Kick-off: driverless street sweeper

City parks departments ask us for a battery sweeper that cleans promenades and park paths without a driver, among walkers. They can't staff ride-on machines at dawn. We plan 100 a year.

**Work**
- Sweep a path at least 1.0 m wide, travelling at up to 7 km/h.
- Pick up leaves, cups, grit, stones to 10 mm and drink bottles of 65 x 230 mm. There is no water on the routes.
- Carry 130 kg and at least 200 litres of litter.
- Run 4 hours on a charge. Depots have 48 V chargers of 50 A.
- A full load must be left at the depot and an empty container taken on. The depots have no crane, forklift or ramp.

**Where it goes**
- No more than 2.9 m long and 1.9 m high, and through gates of 1.5 m.
- Turn round on a path 7 m wide.
- Climb 10% ramps fully loaded.
- 50 mm clear under everything when travelling, for cable covers.
- Footbridges limit it to 650 kg empty.
- Rain, dust and sun, -10 to 40 °C.

**Given equipment**
- The navigation supplier's lidar: 103 mm across, 72 mm high, three M4 holes in its base. It needs a free view ahead and to both sides.
- The city's 27 inch notice screen, 6.5 kg, upright and facing forward.

**Safety**
An emergency stop within reach on each side. Touching a person with the front or the tail must stop all drives. The stop circuit has two channels, to ISO 13849-1.

**Cost**
Factory cost below €25,000, tooling included over the first 300 vehicles.

**Means**
We build small municipal vehicles. We have machining, sheet metal, welding, coating, plastics forming and assembly in house. Foundries, moulders, extruders, forges, gear cutters, printing bureaus and electronics houses all supply us.

**Design reasoning**

I start at the brief's limits: 650 kg empty plus 130 kg of litter is 780 kg, or 7.65 kN on four wheels. On a 10% ramp that needs 765 N, plus about 153 N of rolling drag. Two more needs shape everything else: litter must be lifted into a container, and that container must come off without lifting gear.

**Lifting litter on little power**

A belt elevator would have to rise about 0.84 m to drop litter above a useful load. At 45° it takes 0.84 m of length, and there is only 0.86 m between the tyres of a 1,190 mm wheelbase, where the battery also has to lie. So I choose suction.

A nozzle as wide as the path would kill it: 1.0 m x 86 mm at 0.35 m³/s gives 4 m/s. Instead two 490 mm disc brushes throw the litter to the middle, where wings 356 mm apart lead it into a gate 144 mm wide and 86 mm high. Part of the air leaks in under the skirts, so it enters there at about 23 m/s; it rises at 28 m/s in a 127 mm hose. A 10 mm stone falls at up to 25 m/s, so the margin is thin. The air takes 0.35 x 2,100 Pa = 735 W, so to draw 1.3 kW, fan and motor together need 57% efficiency. The throat leans 30° so that a bottle can turn up into the hose.

The nozzle is stainless, for wet grit. It trails on parallel links that slope down to it, so whatever holds it back also lifts it. It rides on its own wheels, and a 500 N push rod raises it 60 mm.

**A hopper that stands on its own legs**

A tipping bin needs a skip to tip into, and keeps the vehicle waiting. Sliding the bin onto a trolley needs a trolley at deck height in every depot. So the hopper gets four legs with castors, and the vehicle carries a short lift. Of its 112 mm stroke, 60 set the castors down and 24 draw the locating cones out, which leaves about 27 clear. The vehicle then drives out. Flared guides catch the next hopper from 45 mm off.

One 6.8 kN screw actuator turns a rocker with two arms. At the bottom, its worst place, it gives 6,800 x 151/315 = 3.26 kN. Litter, a hopper of about 100 kg and a 20 kg lift frame need 2.45 kN. The screw locks itself, and the actuator's current weighs the load.

A fan on the hopper would mean one fan per hopper and 27 A through the docking contacts. The fan therefore stays on the vehicle, ahead of a leaning bulkhead. Two HDPE shoes on rubber bellows press on the hopper's front wall and let it slide up past them. The filter cartridge sits high in the bin. Below its lowest edge there is 250 x 844 x 1,076 mm, about 225 litres.

**Frame and running gear**

With all 780 kg at mid-wheelbase, each rail sees 3,826 N x 1,190/4 = 1.14 kN m. An 80 x 40 x 3 tube, taken through a rivet-nut hole, carries that at 92 MPa, or 183 on a doubled shock; S235 yields at 235. Fatigue at the hole and the welds is still to be worked out. A 40 x 40 x 3 tube would be above 220 MPa before any shock.

One bought transaxle with a differential drives the rear wheels. Two hub motors would need two controllers. Its peak of 100 N m a wheel gives 2 x 100/0.165 = 1,212 N against the ramp's 918 N. On a long ramp those 918 N take a steady 918 x 0.165/2 = 76 N m a wheel. A 1.5 kW unit rated at 50 would overheat, so I take a heavier and dearer one of 2.2 kW, rated at 80. It climbs below full speed, as 918 N at 8 km/h would take 2 kW, and its controller is set to draw at most 35 A, or 1.7 kW.

The front wheels run on two 6205 bearings each, with the wheel's middle between them. A servo with 100 N m rated and 200 peak turns a lever and two tie rods. Scrubbing a standing wheel takes roughly 1.72 kN x 0.8 x 33 mm = 45 N m at its kingpin. Near full lock the linkage multiplies the two to about 200 N m, so the last degrees must be steered while rolling.

**Brushes that give way to people**

A full-width bumper would stand in the brushes' way. The brushes lead, and each head swings 25° either way on an upright pin. A sprung plunger holds it on two rollers 44 mm off the pin: 421 N x 44 mm = 18.5 N m, which yields to about 90 N at the spindle. After 8° a switch opens the stop circuit.

The arms work tipped 4° forward, so the rear tufts don't throw litter back. Each 500 N rod lifts with 49 N m against 28. Its pin lies in a slot, so when sweeping the brush rests on the road with about 5 kg.

**What 100 a year allows**

Frame and gear are sawn tube, laser-cut and bent sheet and plain turned parts, welded and powder coated. The bin is 3 mm aluminium, as steel sheet of that thickness weighs 2.9 times as much.

The body panels are up to 1.6 m long. Injection tools of that size, spread over 300 vehicles, would eat the cost aim. I vacuum form all but the bent aluminium tail panel in 3 mm ABS and trim them on the router, which asks for draft, generous radii and seams that keep each panel shallow. The long panels hang on M5 screws in 9 mm holes, so they can grow 2 mm either way. The 1.57 m sides need more: 30 °C changes them by about 4 mm, and joint screws hold them at the front, so their rear holes must become slots and the 2 mm seam to the tail panel must widen to about 5. The strips behind the seams follow double curves and differ from place to place, so they are printed in PA12.

**Power, cables and stops**

The 48 V, 200 Ah pack holds 9.6 kWh. It lies between the axles, low down. Fan 1.3 kW, brushes 0.3, travel about 0.47 and electronics 0.15 make 2.2 kW, or 8.9 kWh in 4 hours.

Both stop buttons, the contact edges at bumper and tail and both brush switches lie in series in two channels. They open two contactors and the traction controller's enable loop, which also closes the brake. The traction motor's cables run between the rails and a braided loom serves each side. Mast leads run inside the pedestal.

**Building and reaching things**

The welded frame comes first, then fan, hose, deck and lift. Axles, nozzle, wheels, brush arms, battery and electrics follow, then the panels with their sensors already fitted, and last the brush heads and hopper. The filter comes out through the rear door by one knob. The doorway is level with the bin floor, so the bin can be raked and hosed out.

**Check against the brief**

- Length: 2.55 m, or 2.62 with a brush raised and swung inward, so met without the tail bumper and brush bows that the stops need. Those must still be shown to fit in the 0.28 m left. Height: met, 1.71 m.
- Gate of 1.5 m: met. Castor pedals turned outward reach 1.22 m and brushes pushed outward 1.30 m.
- Turning on 7 m: met, 6.1 m over the brushes at 37° of inner lock.
- 650 kg: to be weighed. My budget is 504 kg; an estimate over all pieces nears 565.
- 130 kg and 200 litres: met. The lift gives 3.26 kN for 2.45, and 225 litres lie below the filter.
- 7 km/h: met, 8.0. Ramp of 10%: met on short ones, at reduced speed; it takes 76 N m a wheel against a peak of 100. Long ones aren't shown: the 80 rated leaves 5% in hand on a guessed rolling drag, so drag and motor heat must be measured at full load.
- 50 mm clearance: 58 at the raised brushes' rear tufts and 60 at the castors, less a few millimetres of spring under load; to be measured.
- 1.0 m sweep: the tips span 1.18 m, but tipped brushes need about 5 mm of tuft bend to sweep 1.03 m and meet the nozzle's wings; to be tested.
- Bottles and 10 mm stones: to be tested.
- 4 hours: to be tested, with 7% in hand on the flat. Ramps, frost and ageing cells can each take more than that, so the pack must be sized for them before release.
- Charger: met. Socket, cables and terminals are laid out for a steady 50 A. A 50 A fuse would run at its limit for hours, so the charging fuse is one of 70 A, and the cables behind it are 16 mm².
- Container change without lifting gear: met. The front castors can't swivel, as they stand too near the vehicle's sides, and 75 mm wheels want a smooth floor.
- Screen: carried upright and facing forward, leaning back 21°. A 27 inch 16:9 picture is 598 mm tall and the face's opening 590, so about 4 mm is hidden at each end. The opening must grow to at least 598 mm. Lidar: its view ahead and sideways is free, but the antenna's spine and the hopper block it astern, where a camera and two sonars take over.
- Stops: a button on each side, 1.27 m up, met. Stopping on contact is missed at the tail: the hopper reaches about 115 mm further back than the contact edge, so a standing person meets it first. Before release the edge must move to a tail bumper standing out behind the hopper, and at most 1,032 - 2 x 45 = 942 mm wide, to pass between the next hopper's legs from 45 mm off. How far it stands out, and whether it guards the corners of the 980 mm wide hopper, has to be worked out. It is missed at the front too, as a push straight at a brush's swing pin doesn't turn its head and so stops nothing. Before release each head must carry a bow ahead of its tufts, with a contact edge in both channels, and the front is then to be tested. The ISO 13849-1 rating has to be worked out. One relay contact feeds both contactors' coils, so a short to 24 V there could keep brushes and fan running; each coil needs a contact of its own. The flanks have no contact edge, and the tail's covers 560 mm of the width.
- Weather and dust: to be tested. Without water the brushes raise dust that the nozzle may miss. LiFePO4 cells mustn't be charged below 0 °C, and the pack has no heater yet, so it needs one.
- Cost: not costed; parts, hours and tooling must be summed against €25,000. Formed panels, the single transaxle and the single fan serve it.
- 100 a year: the processes suit it, as only the small port shoes need an injection mould, but the hours for welding, forming and printing aren't worked out yet.

The model doesn't have the tail bumper and the brush bows yet: it still has the old contact edge at the tail.

design.py (build123d, millimetres) builds the pieces and their assembly, and ends with product, the parts list, where each made piece names the folder of its shop programs. Its other words: bodies: what moves as one, the first standing still; joins: how the copies of a body hold; joints: a tree, each at 0 in the pose drawn; stops: copies that meet at the end of a range; loops: pins that close a linkage; followers: pushed along until they touch; rolls: how it runs on the floor; springs: their two ends; order: each copy with the way it comes from, and how far; show: about six seconds of the product at work; along: threaded on before the wire is fixed; slings: cloth or cord fast to two bodies; carries: the load of its use; yearly: how many are made in a year; spec: the ratings, loads, sizes and flows of such a product; drives: what moves each axis; tools: tool points with their payload; harnesses: wires and cables with their ends, holds and runs, cut to length. Part 1 of 7:

FILE: design.py
"""Driverless suction sweeper with two disc brushes and a roll-off hopper.

Sizes are in the vehicle's frame: x forward from the rear axle, y to its left, z up from the road.
The whole vehicle is turned by HEADING, so that its nose points to -y.
"""

import math
from functools import cache

from build123d import *


HEADING = -90
SIDES = (-1, 1)  # right, left

# ---- Running gear
WHEELBASE, TRACK_Y = 1190, 430
TYRE_D, TYRE_W, RIM_D = 330, 100, 220
AXLE_Z = TYRE_D / 2

# ---- Skin
WALL, SEAM, BOND, FILM = 3, 2, 0.15, 0.05
GROOVE_W, GROOVE_DEPTH, JOINT_HOLE, FREE_HOLE = 2.5, 0.8, 5, 9  # the long panels can grow and shift by 2 under their washers
BODY_Y, SKIRT_Z, SILL_Z, TAIL_X, TAIL_R = 485, 90, 442, -520, 200
TAIL_SEAM_X = -262
NOSE_SEAM_X = 1306
SHOULDER_R, LIP_W, LIP_H, FLARE_R, BLEND, DRAFT = 22, 28, 5, 90, 12, 8
REAR_ARCH = [(209, 80, 4), (196, 366, 195), (-190, 366, 195), (-203, 80, 4)]
FRONT_ARCH = [(1424, 20), (1402, 354, 235), (968, 354, 195), (948, 20)]
NOSE_PLANS = {40: [(1255, BODY_Y, 500), (1456, 366, 190), (1492, 0, 1200)], 560: [(1255, BODY_Y, 560), (1503, 360, 200), (1570, 0, 1100)]}
CREASE_Z, EAVES_Z = 455, 1420
NOTCH_Y, NOTCH_Z = 305, 292
NOSE_FOOT_Z = 120  # behind the brushes, clear of their tufts at full swing
# Control points of the front body's left half: rows from the nose up over the roof, each from the middle outward.
CAB_ROWS = [
    [(1651, 0, 382), (1637, 210, 383), (1574, 378, 388), (1477, 497, 396), (1376, 571, 401), (1245, 631, 402), (1154, 670, 401)],
    [(1548, 0, 441), (1541, 190, 441), (1488, 332, 446), (1396, 437, 454), (1275, 510, 456), (1133, 563, 454), (1032, 597, 451)],
    [(1460, 0, 500), (1455, 180, 500), (1417, 302, 503), (1314, 396, 508), (1173, 466, 508), (1012, 524, 505), (901, 563, 503)],
    [(1383, 0, 569), (1379, 170, 569), (1347, 296, 571), (1242, 354, 573), (1081, 423, 572), (900, 496, 570), (779, 548, 569)],
    [(1360, 0, 680), (1352, 170, 680), (1312, 297, 681), (1201, 339, 681), (1000, 396, 680), (809, 483, 679), (677, 544, 678)],
    [(1299, 0, 851), (1291, 170, 851), (1248, 297, 851), (1136, 334, 850), (921, 382, 850), (709, 482, 849), (587, 543, 848)],
    [(1223, 0, 1050), (1215, 170, 1050), (1168, 298, 1051), (1057, 336, 1051), (852, 390, 1040), (635, 485, 1030), (508, 540, 1019)],
    [(1148, 0, 1233), (1142, 170, 1231), (1100, 299, 1227), (994, 346, 1211), (803, 409, 1190), (576, 484, 1171), (439, 532, 1149)],
    [(1092, 0, 1369), (1086, 169, 1367), (1051, 306, 1350), (956, 363, 1317), (764, 427, 1290), (542, 491, 1266), (390, 530, 1240)],
    [(949, 0, 1440), (947, 175, 1438), (929, 324, 1417), (855, 388, 1391), (704, 444, 1362), (502, 497, 1326), (351, 532, 1301)],
    [(741, 0, 1493), (739, 190, 1490), (726, 342, 1469), (682, 405, 1452), (592, 462, 1418), (442, 506, 1376), (311, 539, 1346)],
    [(471, 0, 1518), (471, 200, 1513), (469, 351, 1497), (460, 416, 1482), (436, 470, 1454), (361, 514, 1416), (272, 546, 1386)],
]
FLANK_Y = 285  # the flank's inner edge, under the black face
FLANK_SEAM = [(1150, 505), (1205, 550), (1260, 600), (1315, 655)]
FACE_Y, FACE_Z, FACE_R, FACE_TOP_Z, RAKE = 312, 612, 120, 1362, 21
VISOR_SCREWS, ROOF_SCREWS = [(298, 780), (298, 1250)], [(930, 315), (690, 335)]
FLANK_JOINTS = [(737, 1401), (891, 1361), (1015, 1279), (1050, 1215), (1095, 1096), (1140, 978), (1198, 834), (1245, 717), (1270, 644), (1190, 597)]
CHEEK_JOINTS, FLANGE_JOINTS = [(1132, 458), (1132, 415), (1294, 412)], [(580, 1123), (660, 926), (786, 692), (922, 569), (1085, 503)]
SIDE_JOINTS, SIDE_LINES = CHEEK_JOINTS + FLANGE_JOINTS, [[(650, 485), (1060, 514)], [(1115, 400), (1115, 500)]]
LAP_W, LAP_T, CORNER_T, PILOT_D, PILOT_L, FLANGE_W, FLANGE_T, FLANGE_END = 17, 3, 6, 3.6, 8, 28, 6, (1108, 1160)
WINDOW_W, WINDOW_H, WINDOW_Z = 350, 590, 1005
ROOF_EDGE = [(910, 352), (770, 381), (650, 393)]
ROOF_BACK = [(1200, 420), (720, 420), (608, 368, 60), (572, 0, 2000)]
ROOF_HOLE, ROOF_BAND_X, SEAL_BITE, BROW_BITE = 124, 640, 0.7, 0.9
VENT_AT, VENT_PITCH, VENT_SKEW, VENT_COUNT, VENT_D = (815, 900), 13, -4, (6, 14), 6
SPEAKER_AT, SPEAKER_RINGS = (325, 352), (13, 26, 39)
SLOT_W, SLOT_H, SLOT_Z = 110, 22, 318
STRIP_X, STRIP_H, STRIP_STEM_X = (1205, 1478), 13, 1400
SONAR_D, BUTTON_D, STEM_D, START_D, SWITCH_D = 22, 22.5, 12, 16, 56
HOLDER_D, HOLDER_HOLE, HOLDER_REACH = 38, 30, 15
SIDE_SONAR, SIDE_SWITCH, SIDE_BUTTON, GAUGE_AT, GAUGE_H = (755, 668), (765, 565), (850, 565), (668, 635), 250
SWITCH_Y, SWITCH_SCREWS = 471, [(-38, 0), (38, 0)]
MAST_X, MAST_SEAT_Z, LIDAR_Z, LIDAR_D, LIDAR_H = 725, 1455, 1587, 103, 72
MAST_D, MAST_TUBE_Z, SPINE_WAY_Z, SPINE_WAY_D = 80, (MAST_SEAT_Z + 8, LIDAR_Z - 7), 1553, 22
MAST_HOLE = Plane((-MAST_D / 2, 0, SPINE_WAY_Z - 18), z_dir=(-1, 0, 0))
CAP_L, CAP_W, CAP_R, CAP_Z, CAP_DISH, CAP_DOME = 300, 228, 85, 1684, (21, 100), (22, 140)  # each half: rise and radius
POD_Z, POD_D, POD_X, POD_HOLE, POD_FLAT = 1415, 84, 1108, 25, 18  # a flat keeps the camera upright

# ---- Tower
BULKHEAD_X, BULKHEAD_Z, LEAN = 640, 465, 6
BULKHEAD = Plane((BULKHEAD_X, 0, BULKHEAD_Z), (0, 1, 0), (math.cos(math.radians(LEAN)), 0, math.sin(math.radians(LEAN))))
BULKHEAD_HALF = [(466, 1), (466, 866, 450), (450, 984, 104), (256, 1028, 1090)]  # 16 inside the skin
BULKHEAD_EDGE = BULKHEAD_HALF + [(-u, v, *r) for u, v, *r in BULKHEAD_HALF[::-1]]
TRIM_GRIP, TRIM_T, TRIM_LIP = 10, 3, 17.5

# ---- Hopper
HOPPER_Y, BIN_Y, RELIEF = 490, 425, 7
HOPPER = [(-580, 596, 40), (562, 596, 60), (556, 950, 1500), (490, 1622, 290), (-250, 1612, 1500), (-674, 1566, 35), (-632, 712, 60)]
LEAF = [(-592, 728, 30), (400, 740, 255), (400, 1215, 320), (-250, 1475, 1500), (-630, 1530, 30)]
COVER_FOLD_Z, COVER_TUCK = 706, 16
HATCH_AT, HATCH_W, HATCH_H, HATCH_LIP = (175, 1046), 176, 142, 18
SCOOP = [(235, 800, 8), (325, 805, 8), (335, 868, 8)]
COVER_PLUGS = [(358, 1403), (176, 892)]
COVER_SCREWS = [(-250, 1550), (150, 1520), (455, 1200), (480, 760)]
RELIEF_SCREWS = [(-570, 1440), (-560, 1120), (-540, 790), (-210, 790), (120, 790)]  # with white heads
COVER_LINES = [[(-38, 916), (360, 916)], [(-25, 635), (384, 635)]]
HATCH_OPENING, HATCH_SEAL_T = (HATCH_W - 24, HATCH_H - 24), 5
LEG_X, LEG_Y, LEG_D, LEG_Z = (-465, 440), 532, 32, 609
LEG_R, LEG_FOOT_Z, CASTOR_D, CASTOR_TRAIL, CASTOR_DROP = 64, 180, 75, 28, 77
BIN_T, BIN_Z, BIN_GAP, BIN_BACK_X, BIN_SEAM_Z = 3, 630, 75, -545, 1360
BIN_SCREWS_X, HATCH_LOCK = (-520, -60, 470), (175, 1090)
DOOR_X, DOOR_Y, DOOR_Z, DOOR_PIVOT, DOOR_LUG_T = -555.2, 413, (608, 1451), (-575, 400), 10
DOOR_TUBE, DOOR_STILE_Y, DOOR_RAILS_Z = 35, 370, (640, 1030, 1420)
DOORWAY, LATCHES = (-360, 360, BIN_Z + BIN_T, 1420, 30), [(-335, 800), (-335, 1300)]  # level with the floor, to rake and hose the bin out
DOOR_FOOT_Z = DOOR_Z[0] - 2 - DOOR_LUG_T
FILTER_AT, FILTER_W, FILTER_H, FILTER_DEPTH = (130, 670), 440, 410, 70
FILTER_D, FILTER_BORE, FILTER_L, FILTER_HOLE, YOKE_T, YOKE_BOSS = 325, 215, 660, 190, 6, (25, 30)  # a standard dust collector cartridge
SHAKER_Z, SHAKER_SCREWS, YOKE_TIE_Z, LEVEL_AT = 420, [(-30, 0), (30, 0)], (40, 240), (-165, -165)
SEAT_D, SEAT_BORE, SEAT_T, MOUNT_D, MOUNT_H, MOUNT_R = 400, 170, 6, 25, 14, 182
DOCK_AT, DOCK_PAD_T, DOCK_FLAT = (290, 805), 6, 9.5

# ---- Chassis, of square tube
TUBE, TUBE_WALL, TUBE_R, VENT = 40, 3, 5, 4.5
RAIL_Y, RAIL_Z, RAIL_H, RAIL_X = 230, 385, 80, (-480, 1430)
RAIL_TOP, RAIL_BOTTOM, RAIL_IN, RAIL_OUT = RAIL_Z + RAIL_H / 2, RAIL_Z - RAIL_H / 2, RAIL_Y - TUBE / 2, RAIL_Y + TUBE / 2
CROSS_X, CROSS_Z = (-460, 130, 1410), RAIL_TOP - TUBE / 2
REAR_POST_Y, REAR_POST_L, FRONT_POST_X, BEAM_Z = 400, 880, 1000, 1318
DECK_T, DECK_Y, DECK_SCREWS_X = 3, 472, (-440, -160, 260, 580)
TRAY_X, TRAY_Y, TRAY_Z, TRAY_T = (210, 630), 440, 110, 4
BATTERY_Y, BATTERY_H, BATTERY_FOOT, BATTERY_SCREWS = 400, 225, 4, [(x, s * 420) for s in SIDES for x in (290, 550)]
STAY_D, SILL_SCREW_Z, SKIRT_SCREW_Z, SILL_SCREWS_X, POST_SCREWS_Z = 16, 402, 145, (-238, 130, 300, 500, 600, 925, 1060), (820, 1000)
TAIL_T, TAIL_SCREW_X, TAIL_SCREW_Y, TAIL_LAMP, TAIL_SONAR = 3, -280, 150, (215, 320), (215, 220)
TAIL_CAMERA, TAIL_EDGE_Y, TAIL_EDGE_Z, TAIL_EDGE_SCREWS, TAIL_EDGE_PLUG = (0, 350), 280, 125, [(-250, 0), (0, 0), (250, 0)], -190
FLOOR_T, FLOOR_X, FLOOR_Z, FLOOR_Y, CABLE_WAY, CABLE_WAY_D = 1.5, (950, 1374), 355, 477, (702, 335), 50
MUDGUARD = [(-125, 216, 215), (-200, 86)]
BLOCK, BLOCK_H, SLEEVE_D, CLINCH_D, RIVET_NUT_D, BRACKET_T = 50, 70, 16, 8.75, 9, 5
LARGE_BUSH, SMALL_BUSH = (20, 25, 20, 32, 3), (16, 20, 14, 28, 2)  # bore, outside, length, flange, its thickness; ISO 2795

# ---- Axles and steering
PAD_Z, SPRING_H, SPRING_BOLT = 198, 60, 40
RADIUS_ARM, RADIUS_T, RADIUS_EYE, RADIUS_BUSH = 170, 10, (40, 34), (32, 40)  # eye and bush: across, long
SPRING_Z, RADIUS_Z = PAD_Z + RADIUS_T, PAD_Z + RADIUS_T / 2
FLANGE_Y, WHEEL_PCD, WHEEL_DISC_T, SPIGOT_D, WHEEL_PITCH, WHEEL_SEAT_Z = 440, 100, 4, 60, 1.5, 2  # wheel flange 4 x 100, centre 60, M12x1.5 with 60 degree seats
KINGPIN_Y, KNUCKLE_T, KNUCKLE_WEB, KNUCKLE_GAP = 335, 8, 50, (-38, 38.6)
STEER_ARM, ACKERMANN, SERVO_X, PITMAN_Y, SERVO_BOLT = 120, 34, 1268, 25, 44
STEER_LOCK, STEER_STOP_D, STEER_STOP_AT = 18, 20, (5, 55)  # lock at the pitman arm; each stop lies behind and inside its kingpin
BALL_W, ROD_END_GAP, TIE_D, AXLE_WALL = 20, 35, 18, 4
SERVO_SHAFT_D, FAN_SHAFT_D, BRUSH_SHAFT_D = 22, 19, 20
BEARING_Z = (10, 48)  # two 6205 on each stub axle
END_WASHER_T = 5

# ---- Hopper lift
LIFT_Y, LIFT_Z, LIFT_X, LIFT_CROSS_X, LIFT_STROKE = 275, 550, (-440, 400), (-420, -210, 70, 380), 112  # the cones end 27 under the standing hopper
GUIDE_X, GUIDE_D, GUIDE_L, GUIDE_THREAD_L, STOP_ROD_X = (-320, 170), 20, 310, 20, -405
CONE_X, CONE_HOLE, CONE_H, POST_SEAT_T, ROLLER_D, ROLLER_W = (-240, 300), 30, 24, 9, 36, 12
POST_COLLAR = (40, 15)
BEAM_END_X, DOCK_PLAY, DOCK_FLARE = 605, 5, 40
ROCKER_X, ROCKER_ARM, ROCKER_ANGLE, ROCKER_Y, ROCKER_D, ROCKER_BOLT = -320, 320, 32, 135, 35, 40
CRANK, CRANK_ANGLE, RAM_ANCHOR, TRACK_X = 160, -72, (115, 352), (-85, 32)
SET_DOWN, STOP_LUG_T, KEEPER_AT = 60, 10, (0, 191)

# ---- Suction
# The fan draws 0.35 m3/s at 2.1 kPa: 23 m/s along the road in the nozzle's tunnel, 29 in its throat and 28 up the hose. A stone of 10 falls at 19 to 25.
NOZZLE_X, NOZZLE_T, NOZZLE_END_T, NOZZLE_FOOT_Z = 810, 2, 10, 38
TUNNEL_Y, TUNNEL_X, CHEEK_T, GATE, PEAK_X, WING_L, WING_ANGLE = 72, (-28, 200), 5, (175, 88), 111, 150, 45
THROAT_Z, THROAT_L, THROAT_LEAN, NOZZLE_BEAM, NOZZLE_BEAM_AT = 87, 90, 30, 30, (150, 128)
NOZZLE_FLOAT, NOZZLE_WHEEL_X, NOZZLE_WHEEL_D, NOZZLE_HUB = 45, 60, 160, (14, 58.5)
LINK_X, LINK_Z, LINK_L, LINK_T, LINK_PLAY, LINK_DROOP, LINK_LIFT = 1005, (245, 330), 215, 12, 0.5, 20, 16.5
TORQUE_TUBE_D, TORQUE_TUBE_AT = 25, 45
SKIRT_T, SKIRT_GAP, CLAMP_T, CLAMP_W, CLAMP_Z, REAR_CLAMP_Z = 5, 5, 3, 20, 49, 65
SIDE_CLAMP, SHORT_CLAMP = (111, (-85, 0, 85)), (70, (-55, 55))  # half length, screws
DUCT_D, INLET_D, DUCT_WALL, RISER_Z, CUFF, CUFF_BITE, FABRIC_T = 127, 150, 2, (385, 525), 35, 0.1, 0.4
PORT_AT, PORT_Z, HOSE_R, ELBOW_R = (-250, 715), -61, 200, 150
SHOE_D, SHOE_T, SHOE_NECK, SHOE_L, BELLOWS_T, BELLOWS_CUFF = 198, 4.5, 160, 33, 2, 16
NOZZLE_EYE, PUSH_ROD_L, PUSH_ROD_STROKE = (870, 122, 150), 340, (-65, 15)
FAN_AT, FAN_D, FAN_Z, BLADE_W, BLADES, SCROLL_W, FAN_PCD = (110, 550), 350, 17, 50, 8, 90, 165
SCROLL = [(257, -200), (257, 235, 240), (-215, 235, 220), (-215, -200, 200), (100, -200)]
FAN_STUDS = [(-195, -185), (-230, 10), (-195, 210), (20, 250), (232, 205), (80, -216)]
FAN_COVER, FAN_COVER_T = [(-245, -230, 60), (262, -230, 4), (262, 220, 30), (140, 220, 60), (50, 263, 60), (-245, 263, 60)], 8
BLADE, BLADE_T, BLADE_TAB = [(86, 0), (132, 52, 120), (124, 118)], 2, (3, 11)
# A duct leads the air from the scroll down the bulkhead, and out backward over the deck through slots of 0.024 m2.
EXHAUST_IN, EXHAUST_OUT = [(100, -198), (100, -375, 30), (-150, -375), (-150, -533)], [(-150, -535), (257, -535, 140), SCROLL[0]]
EXHAUST_AT, EXHAUST_SLOT, EXHAUST_PITCH, EXHAUST_SLOTS = (95, 95), (10, 136), 14, 18

# ---- Brushes
BRUSH_X, BRUSH_Y, BRUSH_D, DISC_D, DISC_Z, BRUSH_PCD, TUFTS = 1650, 345, 490, 260, (112, 130), 84, 56
ARM_X, ARM_Z, ARM_BAR, SWING_X, LUG_BAR_X, SWING = 1330, 180, 35, 1480, 1408, 25
# Arm and brush are sized lying level. They work tipped forward about the lift pivot, so that only the front tufts sweep.
BRUSH_TILT, TUFT_Z = 4, 17
ARM_PIVOT_Z = (ARM_Z - TUFT_Z) * math.cos(math.radians(BRUSH_TILT)) + (BRUSH_X + BRUSH_D / 2 - ARM_X) * math.sin(math.radians(BRUSH_TILT))
ARM = Plane(Pos(ARM_X, 0, ARM_PIVOT_Z) * Rot(0, BRUSH_TILT, 0) * Pos(-ARM_X, 0, -ARM_Z))
ARM_LUG_AT, BRUSH_FLOAT, ARM_LIFT, LUG_T, LUG_GAP = (1428, 203), 16, (-6, 16), 6, 21
PUSH_ROD_Y, PUSH_ROD_LEAN = 178.5, 24
PLATE_Z, PLATE_T, STOP_R, STOP_PIN_D, CAM_POSTS = 160, 8, 35, 10, [(-40, -44), (-40, 44)]
CAM_BORE, CAM_D, CAM_W = 10, 26, 8  # a sealed 6000 rolls on each cam post
CAGE_X, CAGE_T, PLUNGER_Z, PLUNGER_W = (1292, 1390), 5, 138, (15, 26)
SENSOR_R, SENSOR, SENSOR_GAP, SENSOR_SCREWS = 62, (36, 26, 13), 4, [(-11, 0), (11, 0)]
GEARHEAD, GEARHEAD_BOLT, MOTOR_D, MOTOR_TOP = 90, 36, 72, 350
GUARD, GUARD_Z, GUARD_SCREWS = [(-120, -108, 30), (128, -108, 75), (128, 120, 30), (-120, 120, 30)], (140, 262), [(74, -14), (14, -72)]
BUMPER_X, BUMPER_Y, BUMPER_T, NUMBER_W, NUMBER_H, NUMBER_Z = 1597, 162, 4, 290, 72, 196
BUMPER_Z, BUMPER_SHELF = (140, 250), (1510, NOTCH_Z - 4)
BUMPER_POST_Y, BUMPER_POST_Z, BUMPER_SCREW_Z, EDGE_Y, EDGE_SCREWS = 60, 200, 315, 130, [(-24, -100), (-24, 100)]
CAMERA_DEPTH, CAMERA_SCREWS = 28, [(-40, 0), (40, 0)]

# ---- Electrics
PANEL_X, PANEL_T, PANEL_Z = FRONT_POST_X + TUBE / 2, 6, (445, 1170)
PANEL_SCREWS = [(s * RAIL_Y, z) for s in SIDES for z in (470, 810, 1145)]
DISPLAY_Z, DISPLAY_SCREWS = (-79, -34), (212, 270)
BOARD_AT, BOARD_W, BOARD_H, BOARD_T, BOARD_LIFT = (0, 965), 170, 110, 1.6, 8
BOARD_HOLES = [(u, s * 49) for u in (-79, 0, 79) for s in SIDES]
BOARD_PLUGS = {"J1": (66, -32), "J2": (-66, 30), "J3": (58, 30), "J4": (-62, -32), "J5": (-63, 0), "J6": (41, -40)}  # supply and CAN, right loom, left loom, safety relay, right and left safety circuits
BOARD_COVER_H = 16
TIE_MOUNT, TIE_MOUNT_H, UNIT_FOOT = 20, 6, 4.5
PANEL_TIES = [(-190, 550), (-190, 470), (190, 590), (190, 725), (190, 915), (190, 1100), (120, 640)]
BOARD_NETS = {
    "J1": "+24V CANH CANH ENABLE_A GND CANL CANL ENABLE_B".split(),
    "J2": "S11 S21 S33 VM VM VM RIGHT_A STOP1 STOP2 START STRIP GAUGE TAIL RIGHT_B".split(),
    "J3": "NOZZLE_A LEFT_A VM VM VM VM DOCK DOCK STOP1 STOP2 S33 NOZZLE_B LEFT_B STRIP GAUGE TAIL PILOT SHAKER LEVEL EDGE1 EDGE2 START".split(),
    "J4": "S11 S21 S33 COIL PILOT ENABLE_A S12 S22 S34 GND VM ENABLE_B".split(),
    "J5": "EDGE1 EDGE2 BUMP1 BUMP2 START MIRROR COIL COIL BUMP1 BUMP2 SWING1 SWING2 S34 MIRROR GND SECOND".split(),
    "J6": "SWING1 SWING2 REAR1 REAR2 REAR1 REAR2 S12 S22".split() + [None] * 2,  # two ways stay empty, so that no two plugs of the board are alike
}


# ======================================================================== Features

CUT, KEEP = Mode.SUBTRACT, Mode.INTERSECT
X, Y, Z = Vector(1, 0, 0), Vector(0, 1, 0), Vector(0, 0, 1)
RIGHT, LEFT, FRONT = Plane.XZ, Plane((0, 0, 0), -X, Y), Plane.YZ
CLEAR = {3: 3.4, 4: 4.5, 5: 5.5, 6: 6.6, 8: 9, 10: 11, 12: 13}
PITCH = {3: 0.5, 4: 0.7, 5: 0.8, 6: 1, 8: 1.25, 10: 1.5, 12: 1.75, 16: 2, 20: 2.5}


def sin(angle):
    return math.sin(math.radians(angle))


def cos(angle):
    return math.cos(math.radians(angle))


def tan(angle):
    return math.tan(math.radians(angle))


def ring(radius, count, start=0):
    return [(radius * cos(start + 360 * k / count), radius * sin(start + 360 * k / count)) for k in range(count)]


def grid(u, v):
    return [(a * u, b * v) for a in SIDES for b in SIDES]


def at(point, z=Z, x=None):
    """A place whose z axis points along z."""
    z = Vector(z).normalized()
    x = Vector(x) if x is not None else X if abs(z.X) < 0.8 else Y
    return Plane(Vector(point), x - z * x.dot(z), z).location


def rounded(corners, inset=0, closed=True):
    """Lines and arcs through corners (u, v, radius), moved to their left by inset."""
    points, ends, edges = [Vector(c[0], c[1]) for c in corners], [], []
    for k, (point, corner) in enumerate(zip(points, corners)):
        come, go = (point - points[k - 1]).normalized(), (points[(k + 1) % len(points)] - point).normalized()
        if not closed:
            come, go = go if k == 0 else come, come if k == len(points) - 1 else go
        turn = math.atan2(come.cross(go).Z, come.dot(go))
        left = Z.cross(come + go).normalized()
        point = point + left * (inset / math.cos(turn / 2))
        radius = corner[2] - inset * math.copysign(1, turn) if len(corner) > 2 else 0
        reach = radius * abs(math.tan(turn / 2))
        ends.append((point - come * reach, point + left * math.copysign(radius / math.cos(turn / 2) - radius, turn), point + go * reach))
    for k, (start, middle, end) in enumerate(ends):
        if (end - start).length > 1e-6:
            edges.append(Edge.make_three_point_arc(start, middle, end))
        following = ends[(k + 1) % len(ends)][0]
        if (closed or k < len(ends) - 1) and (following - end).length > 1e-6:
            edges.append(Edge.make_line(end, following))
    return edges


def outline(corners, inset=0, z=0):
    """The face inside corners, which run anticlockwise."""
    return Face(Wire(rounded(corners, inset))).translate((0, 0, z))


def curves(*chains):
    """The face inside splines and three-point arcs, each joined to the next by a line where they don't meet."""
    chains, edges = [[Vector(*tuple(p)[:2]) for p in chain] for chain in chains], []
    for chain, following in zip(chains, chains[1:] + chains[:1]):
        if len(chain) > 1:
            edges.append(Edge.make_three_point_arc(*chain) if len(chain) == 3 else Edge.make_spline(chain))
        if (chain[-1] - following[0]).length > 1e-6:
            edges.append(Edge.make_line(chain[-1], following[0]))
    return Face(Wire(edges))


def oblong(u0, u1, v0, v1, radius=0):
    return [(u, v, radius)[:3 if radius else 2] for u, v in ((u0, v0), (u1, v0), (u1, v1), (u0, v1))]


def prism(face, z0, z1, mode=Mode.ADD, plane=Plane.XY):
    """Extrudes a face, or the outline of corners, from z0 to z1 of a plane."""
    face = outline(face) if isinstance(face, list) else face
    extrude(plane.offset(z0) * face, z1 - z0, dir=plane.z_dir, mode=mode)


def block(x0, x1, y0, y1, z0, z1, radius=0, mode=Mode.ADD):
    prism(oblong(x0, x1, y0, y1, radius), z0, z1, mode)


def boss(d, z0, z1, places=((0, 0),), plane=Plane.XY, mode=Mode.ADD):
    """Extrudes circles from z0 to z1 of a plane."""
    with BuildSketch(plane.offset(z0)) as circles:
        with Locations(*places):
            Circle(d / 2)
    extrude(circles.sketch, z1 - z0, dir=plane.z_dir, mode=mode)


def holes(d, places=((0, 0),), z0=-2000, z1=2000, plane=Plane.XY):
    boss(d, z0, z1, places, plane, CUT)


def turned(profile, mode=Mode.ADD):
    """Revolves a profile of (radius, z, corner radius) about z."""
    revolve(Plane.XZ * outline(profile), Axis.Z, mode=mode)


def tapered(corners, z0, z1, inset0, inset1):
    return Solid.make_loft([outline(corners, inset0, z0).outer_wire(), outline(corners, inset1, z1).outer_wire()], ruled=True)


def mirrored(piece):
    with BuildPart() as part:
        mirror(piece, Plane.YZ)
    return part.part


def largest(shape):
    return max(shape.solids(), key=lambda solid: solid.volume)


# ======================================================================== Skin
# Each panel is built with z along the pull of its forming tool.
# The front body is screwed together from panels shallow enough for the router

FACE = Plane((1240, 0, WINDOW_Z), Y, (cos(RAKE), 0, sin(RAKE)))


def blend(points, t):
    """The place t along the cubic curve that control points guide."""
    points = [points[0] * 2 - points[1], *points, points[-1] * 2 - points[-2]]
    k = min(max(int(t), 0), len(points) - 4)
    t -= k
    weights = ((1 - t) ** 3, 3 * t ** 3 - 6 * t * t + 4, -3 * t ** 3 + 3 * t * t + 3 * t + 1, t ** 3)
    return sum((p * (w / 6) for p, w in zip(points[k:], weights)), Vector())


@cache
def cab_surface(depth=0):
    """The front body's outer surface, lofted through its sections; or one at a depth outside it."""
    rows = [[Vector(x, -y, z) for x, y, z in row[:0:-1]] + [Vector(p) for p in row] for row in CAB_ROWS]
    sections = []
    for k in range(2 * len(rows) - 1):
        below, guide, above = ([blend(column, k / 2 + step) for column in zip(*rows)] for step in (-0.01, 0, 0.01))
        places = [i / 3 for i in range(3 * len(guide) - 2)]
        normals = [(blend(guide, t + 0.01) - blend(guide, t - 0.01)).cross(blend(above, t) - blend(below, t)).normalized() for t in places]
        sections.append(Wire([Edge.make_spline([blend(guide, t) + normal * depth for t, normal in zip(places, normals)], parameters=places)]))
    return Shell.make_loft(sections).face()


@cache
def cab_layer(depth, gap=0):
    """A wall on that surface: outside it, or inside for a negative depth."""
    near, far = cab_surface(gap), cab_surface(gap + depth)
    return Solid(Shell([near, far, *map(Face.make_surface_from_curves, near.edges(), far.edges())]))


def hit(shape, start, way):
    """The plane that touches shape where a ray first meets it, facing the ray."""
    point, normal = min(shape.find_intersection_points(Axis(start, way)), key=lambda found: found[0].dot(way))
    return Plane(at(point, normal if normal.dot(way) < 0 else -normal))


def on_flank(x, z):
    return hit(cab_surface(), (x, -900, z), Y)


def on_front(y, z):
    return hit(cab_surface(), (2000, y, z), -X)


def on_top(x, y):
    return hit(cab_surface(), (x, y, 2000), -Z)


def across(plane):
    """The like place on the other side of the vehicle."""
    (x, y, z), (i, j, k) = plane.origin, plane.z_dir
    return Plane(at((x, -y, z), (i, -j, k)))


def seen(plane, shape):
    return shape.moved(plane.location.inverse())


def pierce(d, seats, plane):
    """Holes square to a curved panel that is built on plane."""
    add([seen(plane, Solid.make_cylinder(d / 2, 16, seat.offset(-10))) for seat in seats], mode=CUT)


def laid_on(form, lines):
    """The ends of straight seams on a panel's outside."""
    return [[hit(form, (x, z, 3000), -Z).origin for x, z in line] for line in lines]


def engrave(lines):
    """Seams that are only cut into a panel"""
    for start, end in lines:
        prism(lever((end - start).length, GROOVE_W / 2, GROOVE_W / 2), -GROOVE_DEPTH, 1, CUT, Plane(at(start, Z, end - start)))


def cab_back(z):
    """The front body's rear edge, which leans with the bulkhead."""
    return BULKHEAD_X - 20 - (z - BULKHEAD_Z) * tan(LEAN)


def pad(corners, rim, top, wall):
    """A drafted pad, less its wall."""
    slope = wall / cos(DRAFT)
    return tapered(corners, rim - 40, top - wall, slope - 40 * tan(DRAFT), slope + (top - wall - rim) * tan(DRAFT))


def level(form, z):
    """The largest flat face at a height."""
    return max((face for face in form.faces().filter_by(Plane.XY) if abs(face.center().Z - z) < 0.01), key=lambda face: face.area)


@cache
def tub(wall):
    """The lower body ahead of the bulkhead, less its wall."""
    plans = [outline([(800, -BODY_Y), *[(x, -y, r) for x, y, r in half], *half[-2::-1], (800, BODY_Y)], wall, z) for z, half in NOSE_PLANS.items()]
    return Solid.make_loft([plan.outer_wire() for plan in plans], ruled=True)


@cache
def flared_tub(wall):
    """The same with the flare round each front arch, which is lofted through like sections along the arch."""
    line, sections = Wire(rounded([(x, max(z, SKIRT_Z - 30), *r) for x, z, *r in FRONT_ARCH], closed=False)), []
    for k in range(21):
        point, way = line @ (k / 20), line % (k / 20)
        seat = hit(tub(0), (point.X, -900, point.Y), Y)
        out = seat.z_dir
        plane = Plane(seat.origin - out * (FLARE_R - LIP_H), out, (way.X, -(out.X * way.X + out.Z * way.Y) / out.Y, way.Y))
        sections.append(plane * curves([Vector(cos(angle), sin(angle)) * (FLARE_R - wall) for angle in (-36, 0, 36)]).outer_wire())
    flare = Solid.make_loft(sections)
    return tub(wall) + [flare, flare.mirror(Plane.XZ)]


@cache
def side_form(wall):
    """The right side as a solid, with its shoulder along deck and tower and the raised lip of the rear arch."""
    profile = [(-400, -40, 40), (1000, -40, 40), (1000, 1400, 40), (cab_back(1400) - 8, 1400, 40), (cab_back(SILL_Z) - 8, SILL_Z + 8, 41), (-400, SILL_Z + 8, 40)]
    with BuildPart() as form:
        add(pad(profile, BODY_Y - SHOULDER_R, BODY_Y, wall))
        fillet(level(form, BODY_Y - wall).edges(), SHOULDER_R - wall)
        add(tapered(REAR_ARCH, BODY_Y - wall - 1, BODY_Y + LIP_H - wall, -LIP_W - 12 + wall / 4, -LIP_W + wall / 4))
        fillet(level(form, BODY_Y + LIP_H - wall).edges(), BLEND - wall)
        fillet(level(form, BODY_Y - wall).inner_wires()[0].edges(), BLEND + wall)
        block(-500, 900, 40, 1500, 0, 600, mode=KEEP)
        block(900, 1100, 40, 700, 430, BODY_Y - wall)
        add(seen(RIGHT, flared_tub(wall)))
    return form.part


@cache
def crease():
    """The edge between the sculpted top and the upright lower body: right side, from the flank's seam to the middle of the nose."""
    rim = [hit(tub(0), (x, -900, CREASE_Z + 25), Y).origin for x in range(FLANK_SEAM[0][0], 1300, 45)]
    rim += [hit(tub(0), Vector(1000, 0, CREASE_Z - 12) + Vector(cos(a), -sin(a)) * 900, Vector(-cos(a), sin(a))).origin for a in range(52, -1, -4)]
    return [on_top(p.X, p.Y).origin for p in rim]


@cache
def sweep_line():
    """The same edge where it sweeps up the side, from the top down to the flank's seam."""
    points = [on_front(-BODY_Y + 0.5, z).origin for z in (1250, 1150, 1050, 950, 850, 760, 680, 620, 570, 535, 515)]
    return [(p.X, p.Z) for p in points]


def under(points, drop=WALL + SEAM + 1):
    return [p - Z * drop for p in points]


def side_trim():
    top = [(x - SEAM, z - SEAM) for x, z in sweep_line()] + [(p.X, p.Z) for p in under(crease()[:7])]
    with BuildSketch() as trim:
        add(curves(top, [(1400, SKIRT_Z)], [(TAIL_SEAM_X, SKIRT_Z)], [(TAIL_SEAM_X, 1250)]))
        add(outline([(-400, 0), (NOSE_SEAM_X - 1, 0), (NOSE_SEAM_X - 1, 1400), (cab_back(1400), 1400), (cab_back(SILL_Z), SILL_Z, 49), (-400, SILL_Z)]), mode=KEEP)
        add([outline(REAR_ARCH), outline(FRONT_ARCH)], mode=CUT)
        with Locations(SIDE_SWITCH):
            Circle(SWITCH_D / 2 + 2, mode=CUT)
    return trim.face()


@cache
def side_joints(side):
    seats = [hit(tub(0), (x, -900, z), Y) if z < max(NOSE_PLANS) else Plane(at((x, -BODY_Y, z), -Y)) for x, z in SIDE_JOINTS]
    return seats if side < 0 else [across(seat) for seat in seats]


def side_lines():
    return laid_on(side_form(0), SIDE_LINES)


@cache
def make_right_side():
    with BuildPart() as part:
        add(side_form(0))
        prism(side_trim(), 440, 600, KEEP)
        add(side_form(WALL), mode=CUT)
        holes(FREE_HOLE, side_screws())
        pierce(JOINT_HOLE, side_joints(-1), RIGHT)
        engrave(side_lines())
        holes(SONAR_D, [SIDE_SONAR, GAUGE_AT])
        holes(START_D + 0.5, [SIDE_BUTTON])
    return part.part


def make_left_side():
    return mirrored(make_right_side())


@cache
def nose_seats():
    speaker = hit(tub(0), (2000, -SPEAKER_AT[0], SPEAKER_AT[1]), -X)
    edge = min(crease(), key=lambda p: abs(p.X - STRIP_STEM_X))
    strip = hit(tub(0), (edge.X, -900, edge.Z - 10 - STRIP_H / 2), Y)
    return {"speakers": [speaker, across(speaker)], "strips": [strip, across(strip)], "camera": hit(tub(0), (2000, 0, 405), -X), "slot": hit(tub(0), (2000, 0, SLOT_Z), -X)}


def nose_trim():
    top = [(p.Y, p.Z) for p in under(crease()[2:])]
    bow = rounded(FRONT_ARCH)[1]
    arch = [hit(tub(-LIP_H), (p.X, -900, p.Y), Y).origin for p in [Vector(FRONT_ARCH[0][0] - 6, NOSE_FOOT_Z), *(bow @ (k / 6) for k in range(6))]]
    arch = [(p.Y, p.Z) for p in arch]
    with BuildSketch() as trim:
        add(curves(arch, top + [(-y, z) for y, z in top[-2::-1]], [(-y, z) for y, z in arch[::-1]]))
        add(outline(oblong(-NOTCH_Y, NOTCH_Y, 0, NOTCH_Z, 30)), mode=CUT)
        with Locations((0, SLOT_Z)):
            RectangleRounded(SLOT_W, SLOT_H, 10.5, mode=CUT)
    return trim.face()


def grille_seats():
    grille = [(0, 0)] + [p for k, radius in enumerate(SPEAKER_RINGS) for p in ring(radius, 6 * k + 6)]
    return [hit(tub(0), seat.from_local_coords((*p, 50)), -seat.z_dir) for seat in nose_seats()["speakers"] for p in grille]


def make_nose():
    with BuildPart() as part:
        add(seen(FRONT, flared_tub(0)))
        prism(nose_trim(), NOSE_SEAM_X, 1700, KEEP)
        add(seen(FRONT, flared_tub(WALL)), mode=CUT)
        pierce(VENT_D, grille_seats(), FRONT)
        pierce(STEM_D, [nose_seats()["camera"], *nose_seats()["strips"]], FRONT)
        pierce(CLEAR[5], nose_screws(), FRONT)
    return part.part


@cache
def flank_seats():
    return {"sonar": on_flank(772, 1135), "dome": on_flank(778, 1292), "stop": on_flank(590, 1270)}


@cache
def flank_joints():
    return [on_flank(x, z) for x, z in FLANK_JOINTS]


@cache
def visor_screws():
    return [on_front(s * y, z) for s in SIDES for y, z in VISOR_SCREWS]


@cache
def roof_screws():
    return [on_top(x, s * y) for s in SIDES for x, y in ROOF_SCREWS]


def flank_nuts():
    """Where the black face and the roof are screwed to the right flank."""
    return visor_screws()[:2] + roof_screws()[:2]


def flank_trim():
    """Its front and top run under the black face and roof."""
    inner = [on_front(-FLANK_Y, z).origin for z in (680, 800, 950, 1100, 1220, 1300)] + [on_top(x, -FLANK_Y).origin for x in (1010, 930, 820, 680, 560, 505)]
    corner = (crease()[0].X - SEAM, crease()[0].Z - SEAM)
    with BuildSketch() as trim:
        add(curves([*sweep_line(), corner], [corner, *FLANK_SEAM[1:]], [(p.X, p.Z) for p in inner], [(500, 1250)]))
        add(outline([(cab_back(400), 400), (1500, 400), (1500, 1600), (cab_back(EAVES_Z), 1600), (cab_back(EAVES_Z), EAVES_Z)]), mode=KEEP)
    return trim.face()


def vent_holes():
    return [(VENT_AT[0] + i * VENT_PITCH + k * VENT_SKEW, VENT_AT[1] + k * VENT_PITCH) for k in range(VENT_COUNT[1]) for i in range(VENT_COUNT[0])]


@cache
def make_right_flank():
    with BuildPart() as part:
        add(seen(RIGHT, cab_layer(-WALL)))
        prism(flank_trim(), FLANK_Y + 2, 600, KEEP)
        holes(VENT_D, vent_holes(), 300, 500)
        pierce(SONAR_D, [flank_seats()["sonar"], flank_seats()["dome"]], RIGHT)
        pierce(BUTTON_D, [flank_seats()["stop"]], RIGHT)
        pierce(CLEAR[5], flank_screws() + flank_nuts(), RIGHT)
        pierce(JOINT_HOLE, flank_joints(), RIGHT)
    return part.part


def make_left_flank():
    return mirrored(make_right_flank())


@cache
def bonnet_seats():
    return [on_front(y, 566) for y in (-284, 0, 284)]


@cache
def bonnet_seam():
    """The bonnet's edge along the right flank."""
    line = Edge.make_spline([Vector(crease()[0].X, crease()[0].Z), *map(Vector, FLANK_SEAM[1:])])
    return [on_flank(q.X + SEAM, q.Y - SEAM).origin for q in (line @ (k / 12) for k in range(1, 13))]


def bonnet_trim():
    rim = [(p.X, p.Y) for p in [crease()[0] + (crease()[1] - crease()[0]) / 8, *crease()[1:]]]
    seam = [rim[0]] + [(p.X, p.Y) for p in bonnet_seam()]
    back = [seam[-1]] + [(p.X, p.Y) for p in (on_front(y, 655).origin for y in (-225, -160, -80, 0))]
    other = lambda points: [(x, -y) for x, y in points]
    return curves(rim + other(rim[-2::-1]), other(seam), other(back) + back[-2::-1], seam[::-1])


def make_bonnet():
    with BuildPart() as part:
        add(cab_layer(-WALL))
        prism(bonnet_trim(), 400, 650, KEEP)
        pierce(HOLDER_HOLE, bonnet_seats(), Plane.XY)
        pierce(CLEAR[5], bonnet_screws(), Plane.XY)
    return part.part


def make_flank_flange():
    """Welded along the flank's lower edge. The side laps over it and is screwed to it."""
    edge = [*sweep_line(), (crease()[0].X - SEAM, crease()[0].Z - SEAM)]
    line, (front, top) = Edge.make_spline([Vector(p) for p in edge]), FLANGE_END
    with BuildPart() as part:
        prism(curves(edge, [line @ (k / 12) + (line % (k / 12)).cross(Z) * FLANGE_W for k in range(12, -1, -1)]), -FLANGE_T / 2, FLANGE_T / 2)
        prism([(cab_back(400) + 19, 400), (front, 400), (front, top), (cab_back(top) + 19, top)], -FLANGE_T, FLANGE_T, KEEP)
        holes(PILOT_D, FLANGE_JOINTS)
    return part.part


@cache
def strip_lines():
    """The line on the skin that each joint strip of the right side follows."""
    x, z = sweep_line()[-1]
    half = [Vector(x, -BODY_Y, z), *crease()]
    rim, edge = Edge.make_spline(half + [Vector(p.X, -p.Y, p.Z) for p in half[-2::-1]]), [seat.origin for seat in flank_joints()]
    past = lambda points: Edge.make_spline([points[0] + (points[0] - points[1]).normalized() * 22, *points, points[-1] + (points[-1] - points[-2]).normalized() * 22])
    return {"cheek strip": rim.trim(0.01, 0.185), "corner strip": rim.trim(0.1855, 0.396), "nose strip": rim.trim(0.3965, 0.6035), "bonnet strip": Edge.make_spline(bonnet_seam()).trim(0.08, 0.93),
            "top batten": past(edge[:2]), "middle batten": past(edge[2:5]), "low batten": past(edge[5:8])}


def strip_plane(name, side=-1):
    """A joint strip is built with z along its chord."""
    start, end = (Vector(p.X, -side * p.Y, p.Z) for p in strip_lines()[name].positions((0, 1)))
    return Plane(at(start, end - start, Y if "batten" in name else Z * -side))


def lining(name, legs, t, skins):
    """Lofts a strip that lies on the inside of the skin; each leg runs between two distances from its line."""
    line, sections = strip_lines()[name], []
    for k in range(17):
        point, along = line @ (k / 16), line % (k / 16)
        inside = Vector(point.X - 60, 0.8 * point.Y, point.Z - 40)
        normals = [hit(skin, point, (inside - point).normalized()).z_dir for skin in skins]
        cut = Plane(at(point, along, sum(normals, Vector())))
        seat = lambda v: min((hit(skin, point + cut.y_dir * v, -cut.x_dir) for skin in skins), key=lambda found: found.origin.dot(cut.x_dir))
        seats = [[seat(v0 + (v1 - v0) * i / 3) for i in range(4)] for v0, v1 in legs]
        near, far = ([[cut.to_local_coords(s.origin) - X * (depth / s.z_dir.dot(cut.x_dir)) for s in leg] for leg in seats] for depth in (0, t))
        sections.append(seen(strip_plane(name), cut * curves(*near, *(leg[::-1] for leg in far[::-1])).outer_wire()))
    add(Solid.make_loft(sections))


def screw_bosses(name, seats, d=12):
    for seat in (Plane(strip_plane(name).location.inverse() * seat.location) for seat in seats):
        boss(d, -WALL - PILOT_L, -WALL - 1.5, plane=seat)
        holes(PILOT_D, z0=-WALL - PILOT_L, z1=0, plane=seat)


def crease_lining(name, t=LAP_T):
    lining(name, [(-LAP_W, -5), (5, LAP_W)], t, [cab_surface(-WALL - BOND), tub(WALL + BOND)])


@cache
def make_right_cheek_strip():
    """Bonded behind the crease to bonnet and nose. The side is screwed to its two tongues, of which the front one backs the seam to the nose."""
    plane, seats = strip_plane("cheek strip"), side_joints(-1)[:len(CHEEK_JOINTS)]
    with BuildPart() as part:
        crease_lining("cheek strip")
        for seat, half, rise in zip(seats[1:], (10, 23), (78, 51)):
            tongue = Plane(plane.location.inverse() * at(seat.origin, seat.z_dir, Z))
            prism(oblong(-12, rise, -half, half, 5), -WALL - 3.5, -WALL - 0.25 - half * half / 1000, plane=tongue)
        boss(14, -WALL - 3, -WALL - BOND, plane=tongue)  # a pad under the front screw, where the side curves away
        screw_bosses("cheek strip", seats)
    return part.part


@cache
def make_right_corner_strip():
    """Thicker than its neighbours: it takes the knocks on the corner, and the light strip's stem passes through it."""
    with BuildPart() as part:
        crease_lining("corner strip", CORNER_T)
        pierce(STEM_D + 4, nose_seats()["strips"][:1], strip_plane("corner strip"))
    return part.part


def make_nose_strip():
    """Bonded behind the crease; with the corner and cheek strips it makes one watertight cowl of bonnet and nose."""
    with BuildPart() as part:
        crease_lining("nose strip")
    return part.part


@cache
def make_right_bonnet_strip():
    """Bonded under the bonnet's rear edge. The flank laps over it and is screwed to it."""
    with BuildPart() as part:
        lining("bonnet strip", [(-62, -22), (-20, LAP_W)], LAP_T, [cab_surface(-WALL - BOND)])
        screw_bosses("bonnet strip", flank_joints()[8:])
    return part.part


def batten(name, seats):
    """Screwed behind the flank's long front edge, which it keeps flat against the black face and roof."""
    with BuildPart() as part:
        lining(name, [(-8, 8)], PILOT_L - 1, [cab_surface(-WALL - BOND)])
        screw_bosses(name, seats)
    return part.part


@cache
def make_right_top_batten():
    return batten("top batten", flank_joints()[:2])


@cache
def make_right_middle_batten():
    return batten("middle batten", flank_joints()[2:5])


@cache
def make_right_low_batten():
    return batten("low batten", flank_joints()[5:8])


def make_left_cheek_strip():
    return mirrored(make_right_cheek_strip())


def make_left_corner_strip():
    return mirrored(make_right_corner_strip())


def make_left_bonnet_strip():
    return mirrored(make_right_bonnet_strip())


def make_left_top_batten():
    return mirrored(make_right_top_batten())


def make_left_middle_batten():
    return mirrored(make_right_middle_batten())


def make_left_low_batten():
    return mirrored(make_right_low_batten())


def holder_faces():
    """The bonnet slopes; its sonars look out level."""
    return [Plane(at(seat.origin, (seat.z_dir.X, seat.z_dir.Y, 0), Y)).offset(HOLDER_REACH) for seat in bonnet_seats()]


def sonar_holder(k):
    with BuildPart() as barrel:
        boss(HOLDER_D, -60, 0)
        fillet(barrel.edges().sort_by(Axis.Z)[-1], 1.5)
    with BuildPart() as part:
        add(max(barrel.part.cut(seen(holder_faces()[k], cab_layer(-WALL, BOND))).solids(), key=lambda solid: solid.center().Z))
        holes(SONAR_D + 0.2)
    return part.part


def make_right_sonar_holder():
    return sonar_holder(0)


def make_middle_sonar_holder():
    return sonar_holder(1)


def make_left_sonar_holder():
    return sonar_holder(2)


def face_trim():
    low, high = (FACE.to_local_coords(on_front(0, z).origin).Y for z in (FACE_Z, FACE_TOP_Z))
    with BuildSketch() as trim:
        add(outline([(6 - FACE_Y, low, FACE_R), (FACE_Y - 6, low, FACE_R), (FACE_Y, high), (-FACE_Y, high)]))
        RectangleRounded(WINDOW_W, WINDOW_H, 20, mode=CUT)
    return trim.face()


def make_visor():
    with BuildPart() as part:
        add(seen(FACE, cab_layer(WALL, FILM)))
        prism(face_trim(), -200, 100, KEEP)
        pierce(CLEAR[5], visor_screws(), FACE)
    return part.part


def window_trim():
    return outline(oblong(-WINDOW_W / 2, WINDOW_W / 2, -WINDOW_H / 2, WINDOW_H / 2), -15)


def make_window():
    with BuildPart() as part:
        add(seen(FACE, cab_layer(-WALL, -BOND)))
        prism(window_trim(), -100, 100, KEEP)
    return part.part


def roof_trim():
    high = face_trim().bounding_box().max.Y + 1
    brow = [hit(cab_surface(), FACE.from_local_coords((y, high, 300)), -FACE.z_dir).origin for y in (0, 60, 120, 175, 230, 275, FACE_Y)]
    brow = [(p.X, p.Y) for p in brow]
    other = lambda points: [(x, -y) for x, y in points]
    edge = [brow[-1], *ROOF_EDGE]
    with BuildSketch() as trim:
        add(curves(other(brow[:1:-1]), [*other(brow[2:3]), brow[0], brow[2]], brow[2:], edge, [(500, 392)], [(500, -392)], other(edge[::-1])))
        add(outline(ROOF_BACK + [(x, -y, *r) for x, y, *r in ROOF_BACK[-2::-1]]), mode=KEEP)
        with Locations((MAST_X, 0)):
            Circle(ROOF_HOLE / 2, mode=CUT)
    return trim.face()


def pod_seat():
    return on_front(0, POD_Z - 4).offset(WALL)


def make_roof():
    with BuildPart() as part:
        add(cab_layer(WALL, FILM))
        prism(roof_trim(), 1250, 1600, KEEP)
        pierce(POD_HOLE, [pod_seat()], Plane.XY)
        pierce(CLEAR[5], roof_screws(), Plane.XY)
    return part.part


def roof_band_trim():
    return outline(oblong(cab_back(EAVES_Z), ROOF_BAND_X, -FLANK_Y, FLANK_Y))


def make_roof_band():
    with BuildPart() as part:
        add(cab_layer(-WALL, -FILM))
        prism(roof_band_trim(), 1400, 1600, KEEP)
    return part.part

def make_brow_seal():
    """A rubber wedge on the roof's front edge, drawn free: the black face is screwed up against it."""
    high = face_trim().bounding_box().max.Y
    with BuildPart() as part:
        add(cab_layer(WALL - 0.4, FILM + 0.2))
        prism(oblong(4 - FACE_Y, FACE_Y - 4, high - BROW_BITE, high + 40), -200, 100, KEEP, FACE)
        prism(roof_trim(), 1250, 1600, CUT)
    return part.part


def band_seal(side):
    """A rubber strip on the roof band's edge, drawn free: it bears on the flank."""
    with BuildPart() as part:
        add(cab_layer(0.4 - WALL, -FILM - 0.2))
        prism(oblong(cab_back(EAVES_Z), ROOF_BAND_X, *sorted((side * FLANK_Y, side * (FLANK_Y + SEAM + SEAL_BITE)))), 1400, 1600, KEEP)
    return part.part


def make_roof_collar():
    """An upstand under the pedestal, which keeps the roof's water out of the mast's hole."""
    with BuildPart() as upstand:
        boss(ROOF_HOLE + 12, 1470, 1515, [(MAST_X, 0)])
        holes(ROOF_HOLE, [(MAST_X, 0)])
    with BuildPart() as part:
        add(above_roof(upstand.part))
    return part.part


@cache
def cover_form(wall):
    """The hopper's right cover as a solid: a pad with a leaf-shaped relief, tucked in along its foot."""
    top, fold = HOPPER_Y - wall, COVER_FOLD_Z + wall * tan(COVER_TUCK / 2)
    with BuildPart() as form:
        add(pad(HOPPER, BIN_Y, HOPPER_Y + 5, wall))
        prism([(fold - 200, top - 200 * tan(COVER_TUCK)), (fold, top, 60 - wall), (1700, top), (1700, top + 10), (fold - 200, top + 10)], -900, 900, CUT, Plane.YZ)
        fillet([edge for face in form.faces() if abs(face.normal_at().Z) < 0.5 for edge in face.edges() if min((edge @ 0).Z, (edge @ 1).Z) > BIN_Y], SHOULDER_R - wall)
        add(tapered(LEAF, top - RELIEF, top + 1, 2 * RELIEF - wall / 4, -2 - wall / 4), mode=CUT)
        fillet(level(form, top).inner_wires()[0].edges(), BLEND - wall)
        fillet(level(form, top - RELIEF).edges(), BLEND + wall)
    return form.part


def cover_openings():
    with BuildSketch() as openings:
        with Locations(HATCH_AT):
            RectangleRounded(*HATCH_OPENING, 10)
        add(outline(SCOOP))
        add([outline(oblong(x - 22, x + 22, 500, LEG_Z + 26, 20)) for x in LEG_X])
    return openings.sketch


def cover_lines():
    return laid_on(cover_form(0), COVER_LINES)


@cache
def make_right_cover():
    with BuildPart() as part:
        add(cover_form(0))
        split(bisect_by=Plane.XY.offset(BIN_Y + 1))
        add(cover_form(WALL), mode=CUT)
        prism(cover_openings(), 400, 500, CUT)
        holes(SONAR_D, COVER_PLUGS)
        holes(FREE_HOLE, COVER_SCREWS + RELIEF_SCREWS)
        engrave(cover_lines())
    return part.part


def make_left_cover():
    return mirrored(make_right_cover())


def above_roof(body):
    """What stands clear of the black roof and face."""
    return max(body.cut(cab_layer(WALL + BOND, FILM)).solids(), key=lambda solid: solid.center().X + solid.center().Z)


MAST_SCREWS, LIDAR_SCREWS, SPINE_SCREWS, SPINE_BORE = ring(50, 4, 45), ring(30, 3), [(-68, -29), (-68, 29)], (-67, 0)
SPINE_TOP, SPINE_EAR = CAP_Z - CAP_DISH[0], 8


def make_mast_foot():
    with BuildPart() as part:
        boss(120, MAST_SEAT_Z, MAST_TUBE_Z[0])
        holes(70)
        holes(5, MAST_SCREWS)
    return part.part


def make_mast_tube():
    with BuildPart() as part:
        add(pipe(MAST_D, 3, *MAST_TUBE_Z))
        pierce(SPINE_WAY_D, [MAST_HOLE], Plane.XY)
    return part.part


def make_mast_head():
    with BuildPart() as part:
        boss(94, MAST_TUBE_Z[1], LIDAR_Z - WALL)
        holes(26)
        holes(CLEAR[4], LIDAR_SCREWS)
    return part.part


@cache
def pedestal_form(wall):
    """The mast's flared cover as a solid, less its wall."""
    with BuildPart() as form:
        revolve(RIGHT * outline([(-wall, 1425), (144, 1425), (80, 1505, 90), (LIDAR_D / 2 + 3, LIDAR_Z, 5), (-wall, LIDAR_Z)], wall), Axis.Z)
    return form.part


@cache
def pedestal_trim():
    """Its rim follows the roof."""
    rim = []
    for way in (Vector(p) for p in ring(1, 24)):
        point = way * 90
        for _ in range(5):
            point = hit(pedestal_form(WALL), way * 300 + Z * (on_top(MAST_X + point.X, point.Y).origin.Z + WALL + 1), -way).origin
        rim.append((point.X, point.Y))
    return Face(Wire([Edge.make_spline(rim, periodic=True)]))


def spine_seat():
    return hit(pedestal_form(0), (-300, 0, SPINE_WAY_Z), X)


def make_pedestal():
    with BuildPart() as part:
        add(pedestal_form(0))
        prism(pedestal_trim(), 1440, 1700, KEEP)
        add(pedestal_form(WALL), mode=CUT)
        holes(26)
        holes(CLEAR[4], LIDAR_SCREWS)
        pierce(SPINE_WAY_D, [spine_seat()], Plane.XY)
    return part.part


def make_spine():
    """Carries the antenna cap past the lidar, and the antenna's cable."""
    front, top = -LIDAR_D / 2 - 5, SPINE_TOP
    with BuildPart() as part:
        prism([(-89, 1510), (-45, 1510), (-45, LIDAR_Z - 6), (front, LIDAR_Z - 6), (front, top), (-78, top)], -21, 21, plane=RIGHT)
        fillet(part.edges().sort_by(SortBy.LENGTH)[-2:], 6)
        block(-78, front, -37, 37, top - SPINE_EAR, top, 6)
        add(pedestal_form(-0.05), mode=CUT)
        holes(12, [SPINE_BORE], SPINE_WAY_Z, top)
        prism(oblong(-SPINE_WAY_D / 2, SPINE_WAY_D / 2, SPINE_WAY_Z - SPINE_WAY_D / 2, LIDAR_Z - 12, 8), -80, 0, CUT, FRONT)
        holes(CLEAR[5], SPINE_SCREWS)
    return part.part


def cap_form(rise, radius, wall):
    """Half of the antenna cap as a solid, less its wall; its rim lies at z = 0."""
    reach = math.sqrt(rise * (2 * radius - rise))
    with BuildPart() as form:
        prism(outline(oblong(-CAP_L / 2, CAP_L / 2, -CAP_W / 2, CAP_W / 2, CAP_R), reach - radius + wall), rise - radius - 10, rise - wall)
        fillet(level(form, rise - wall).edges(), radius - wall)
    return form.part
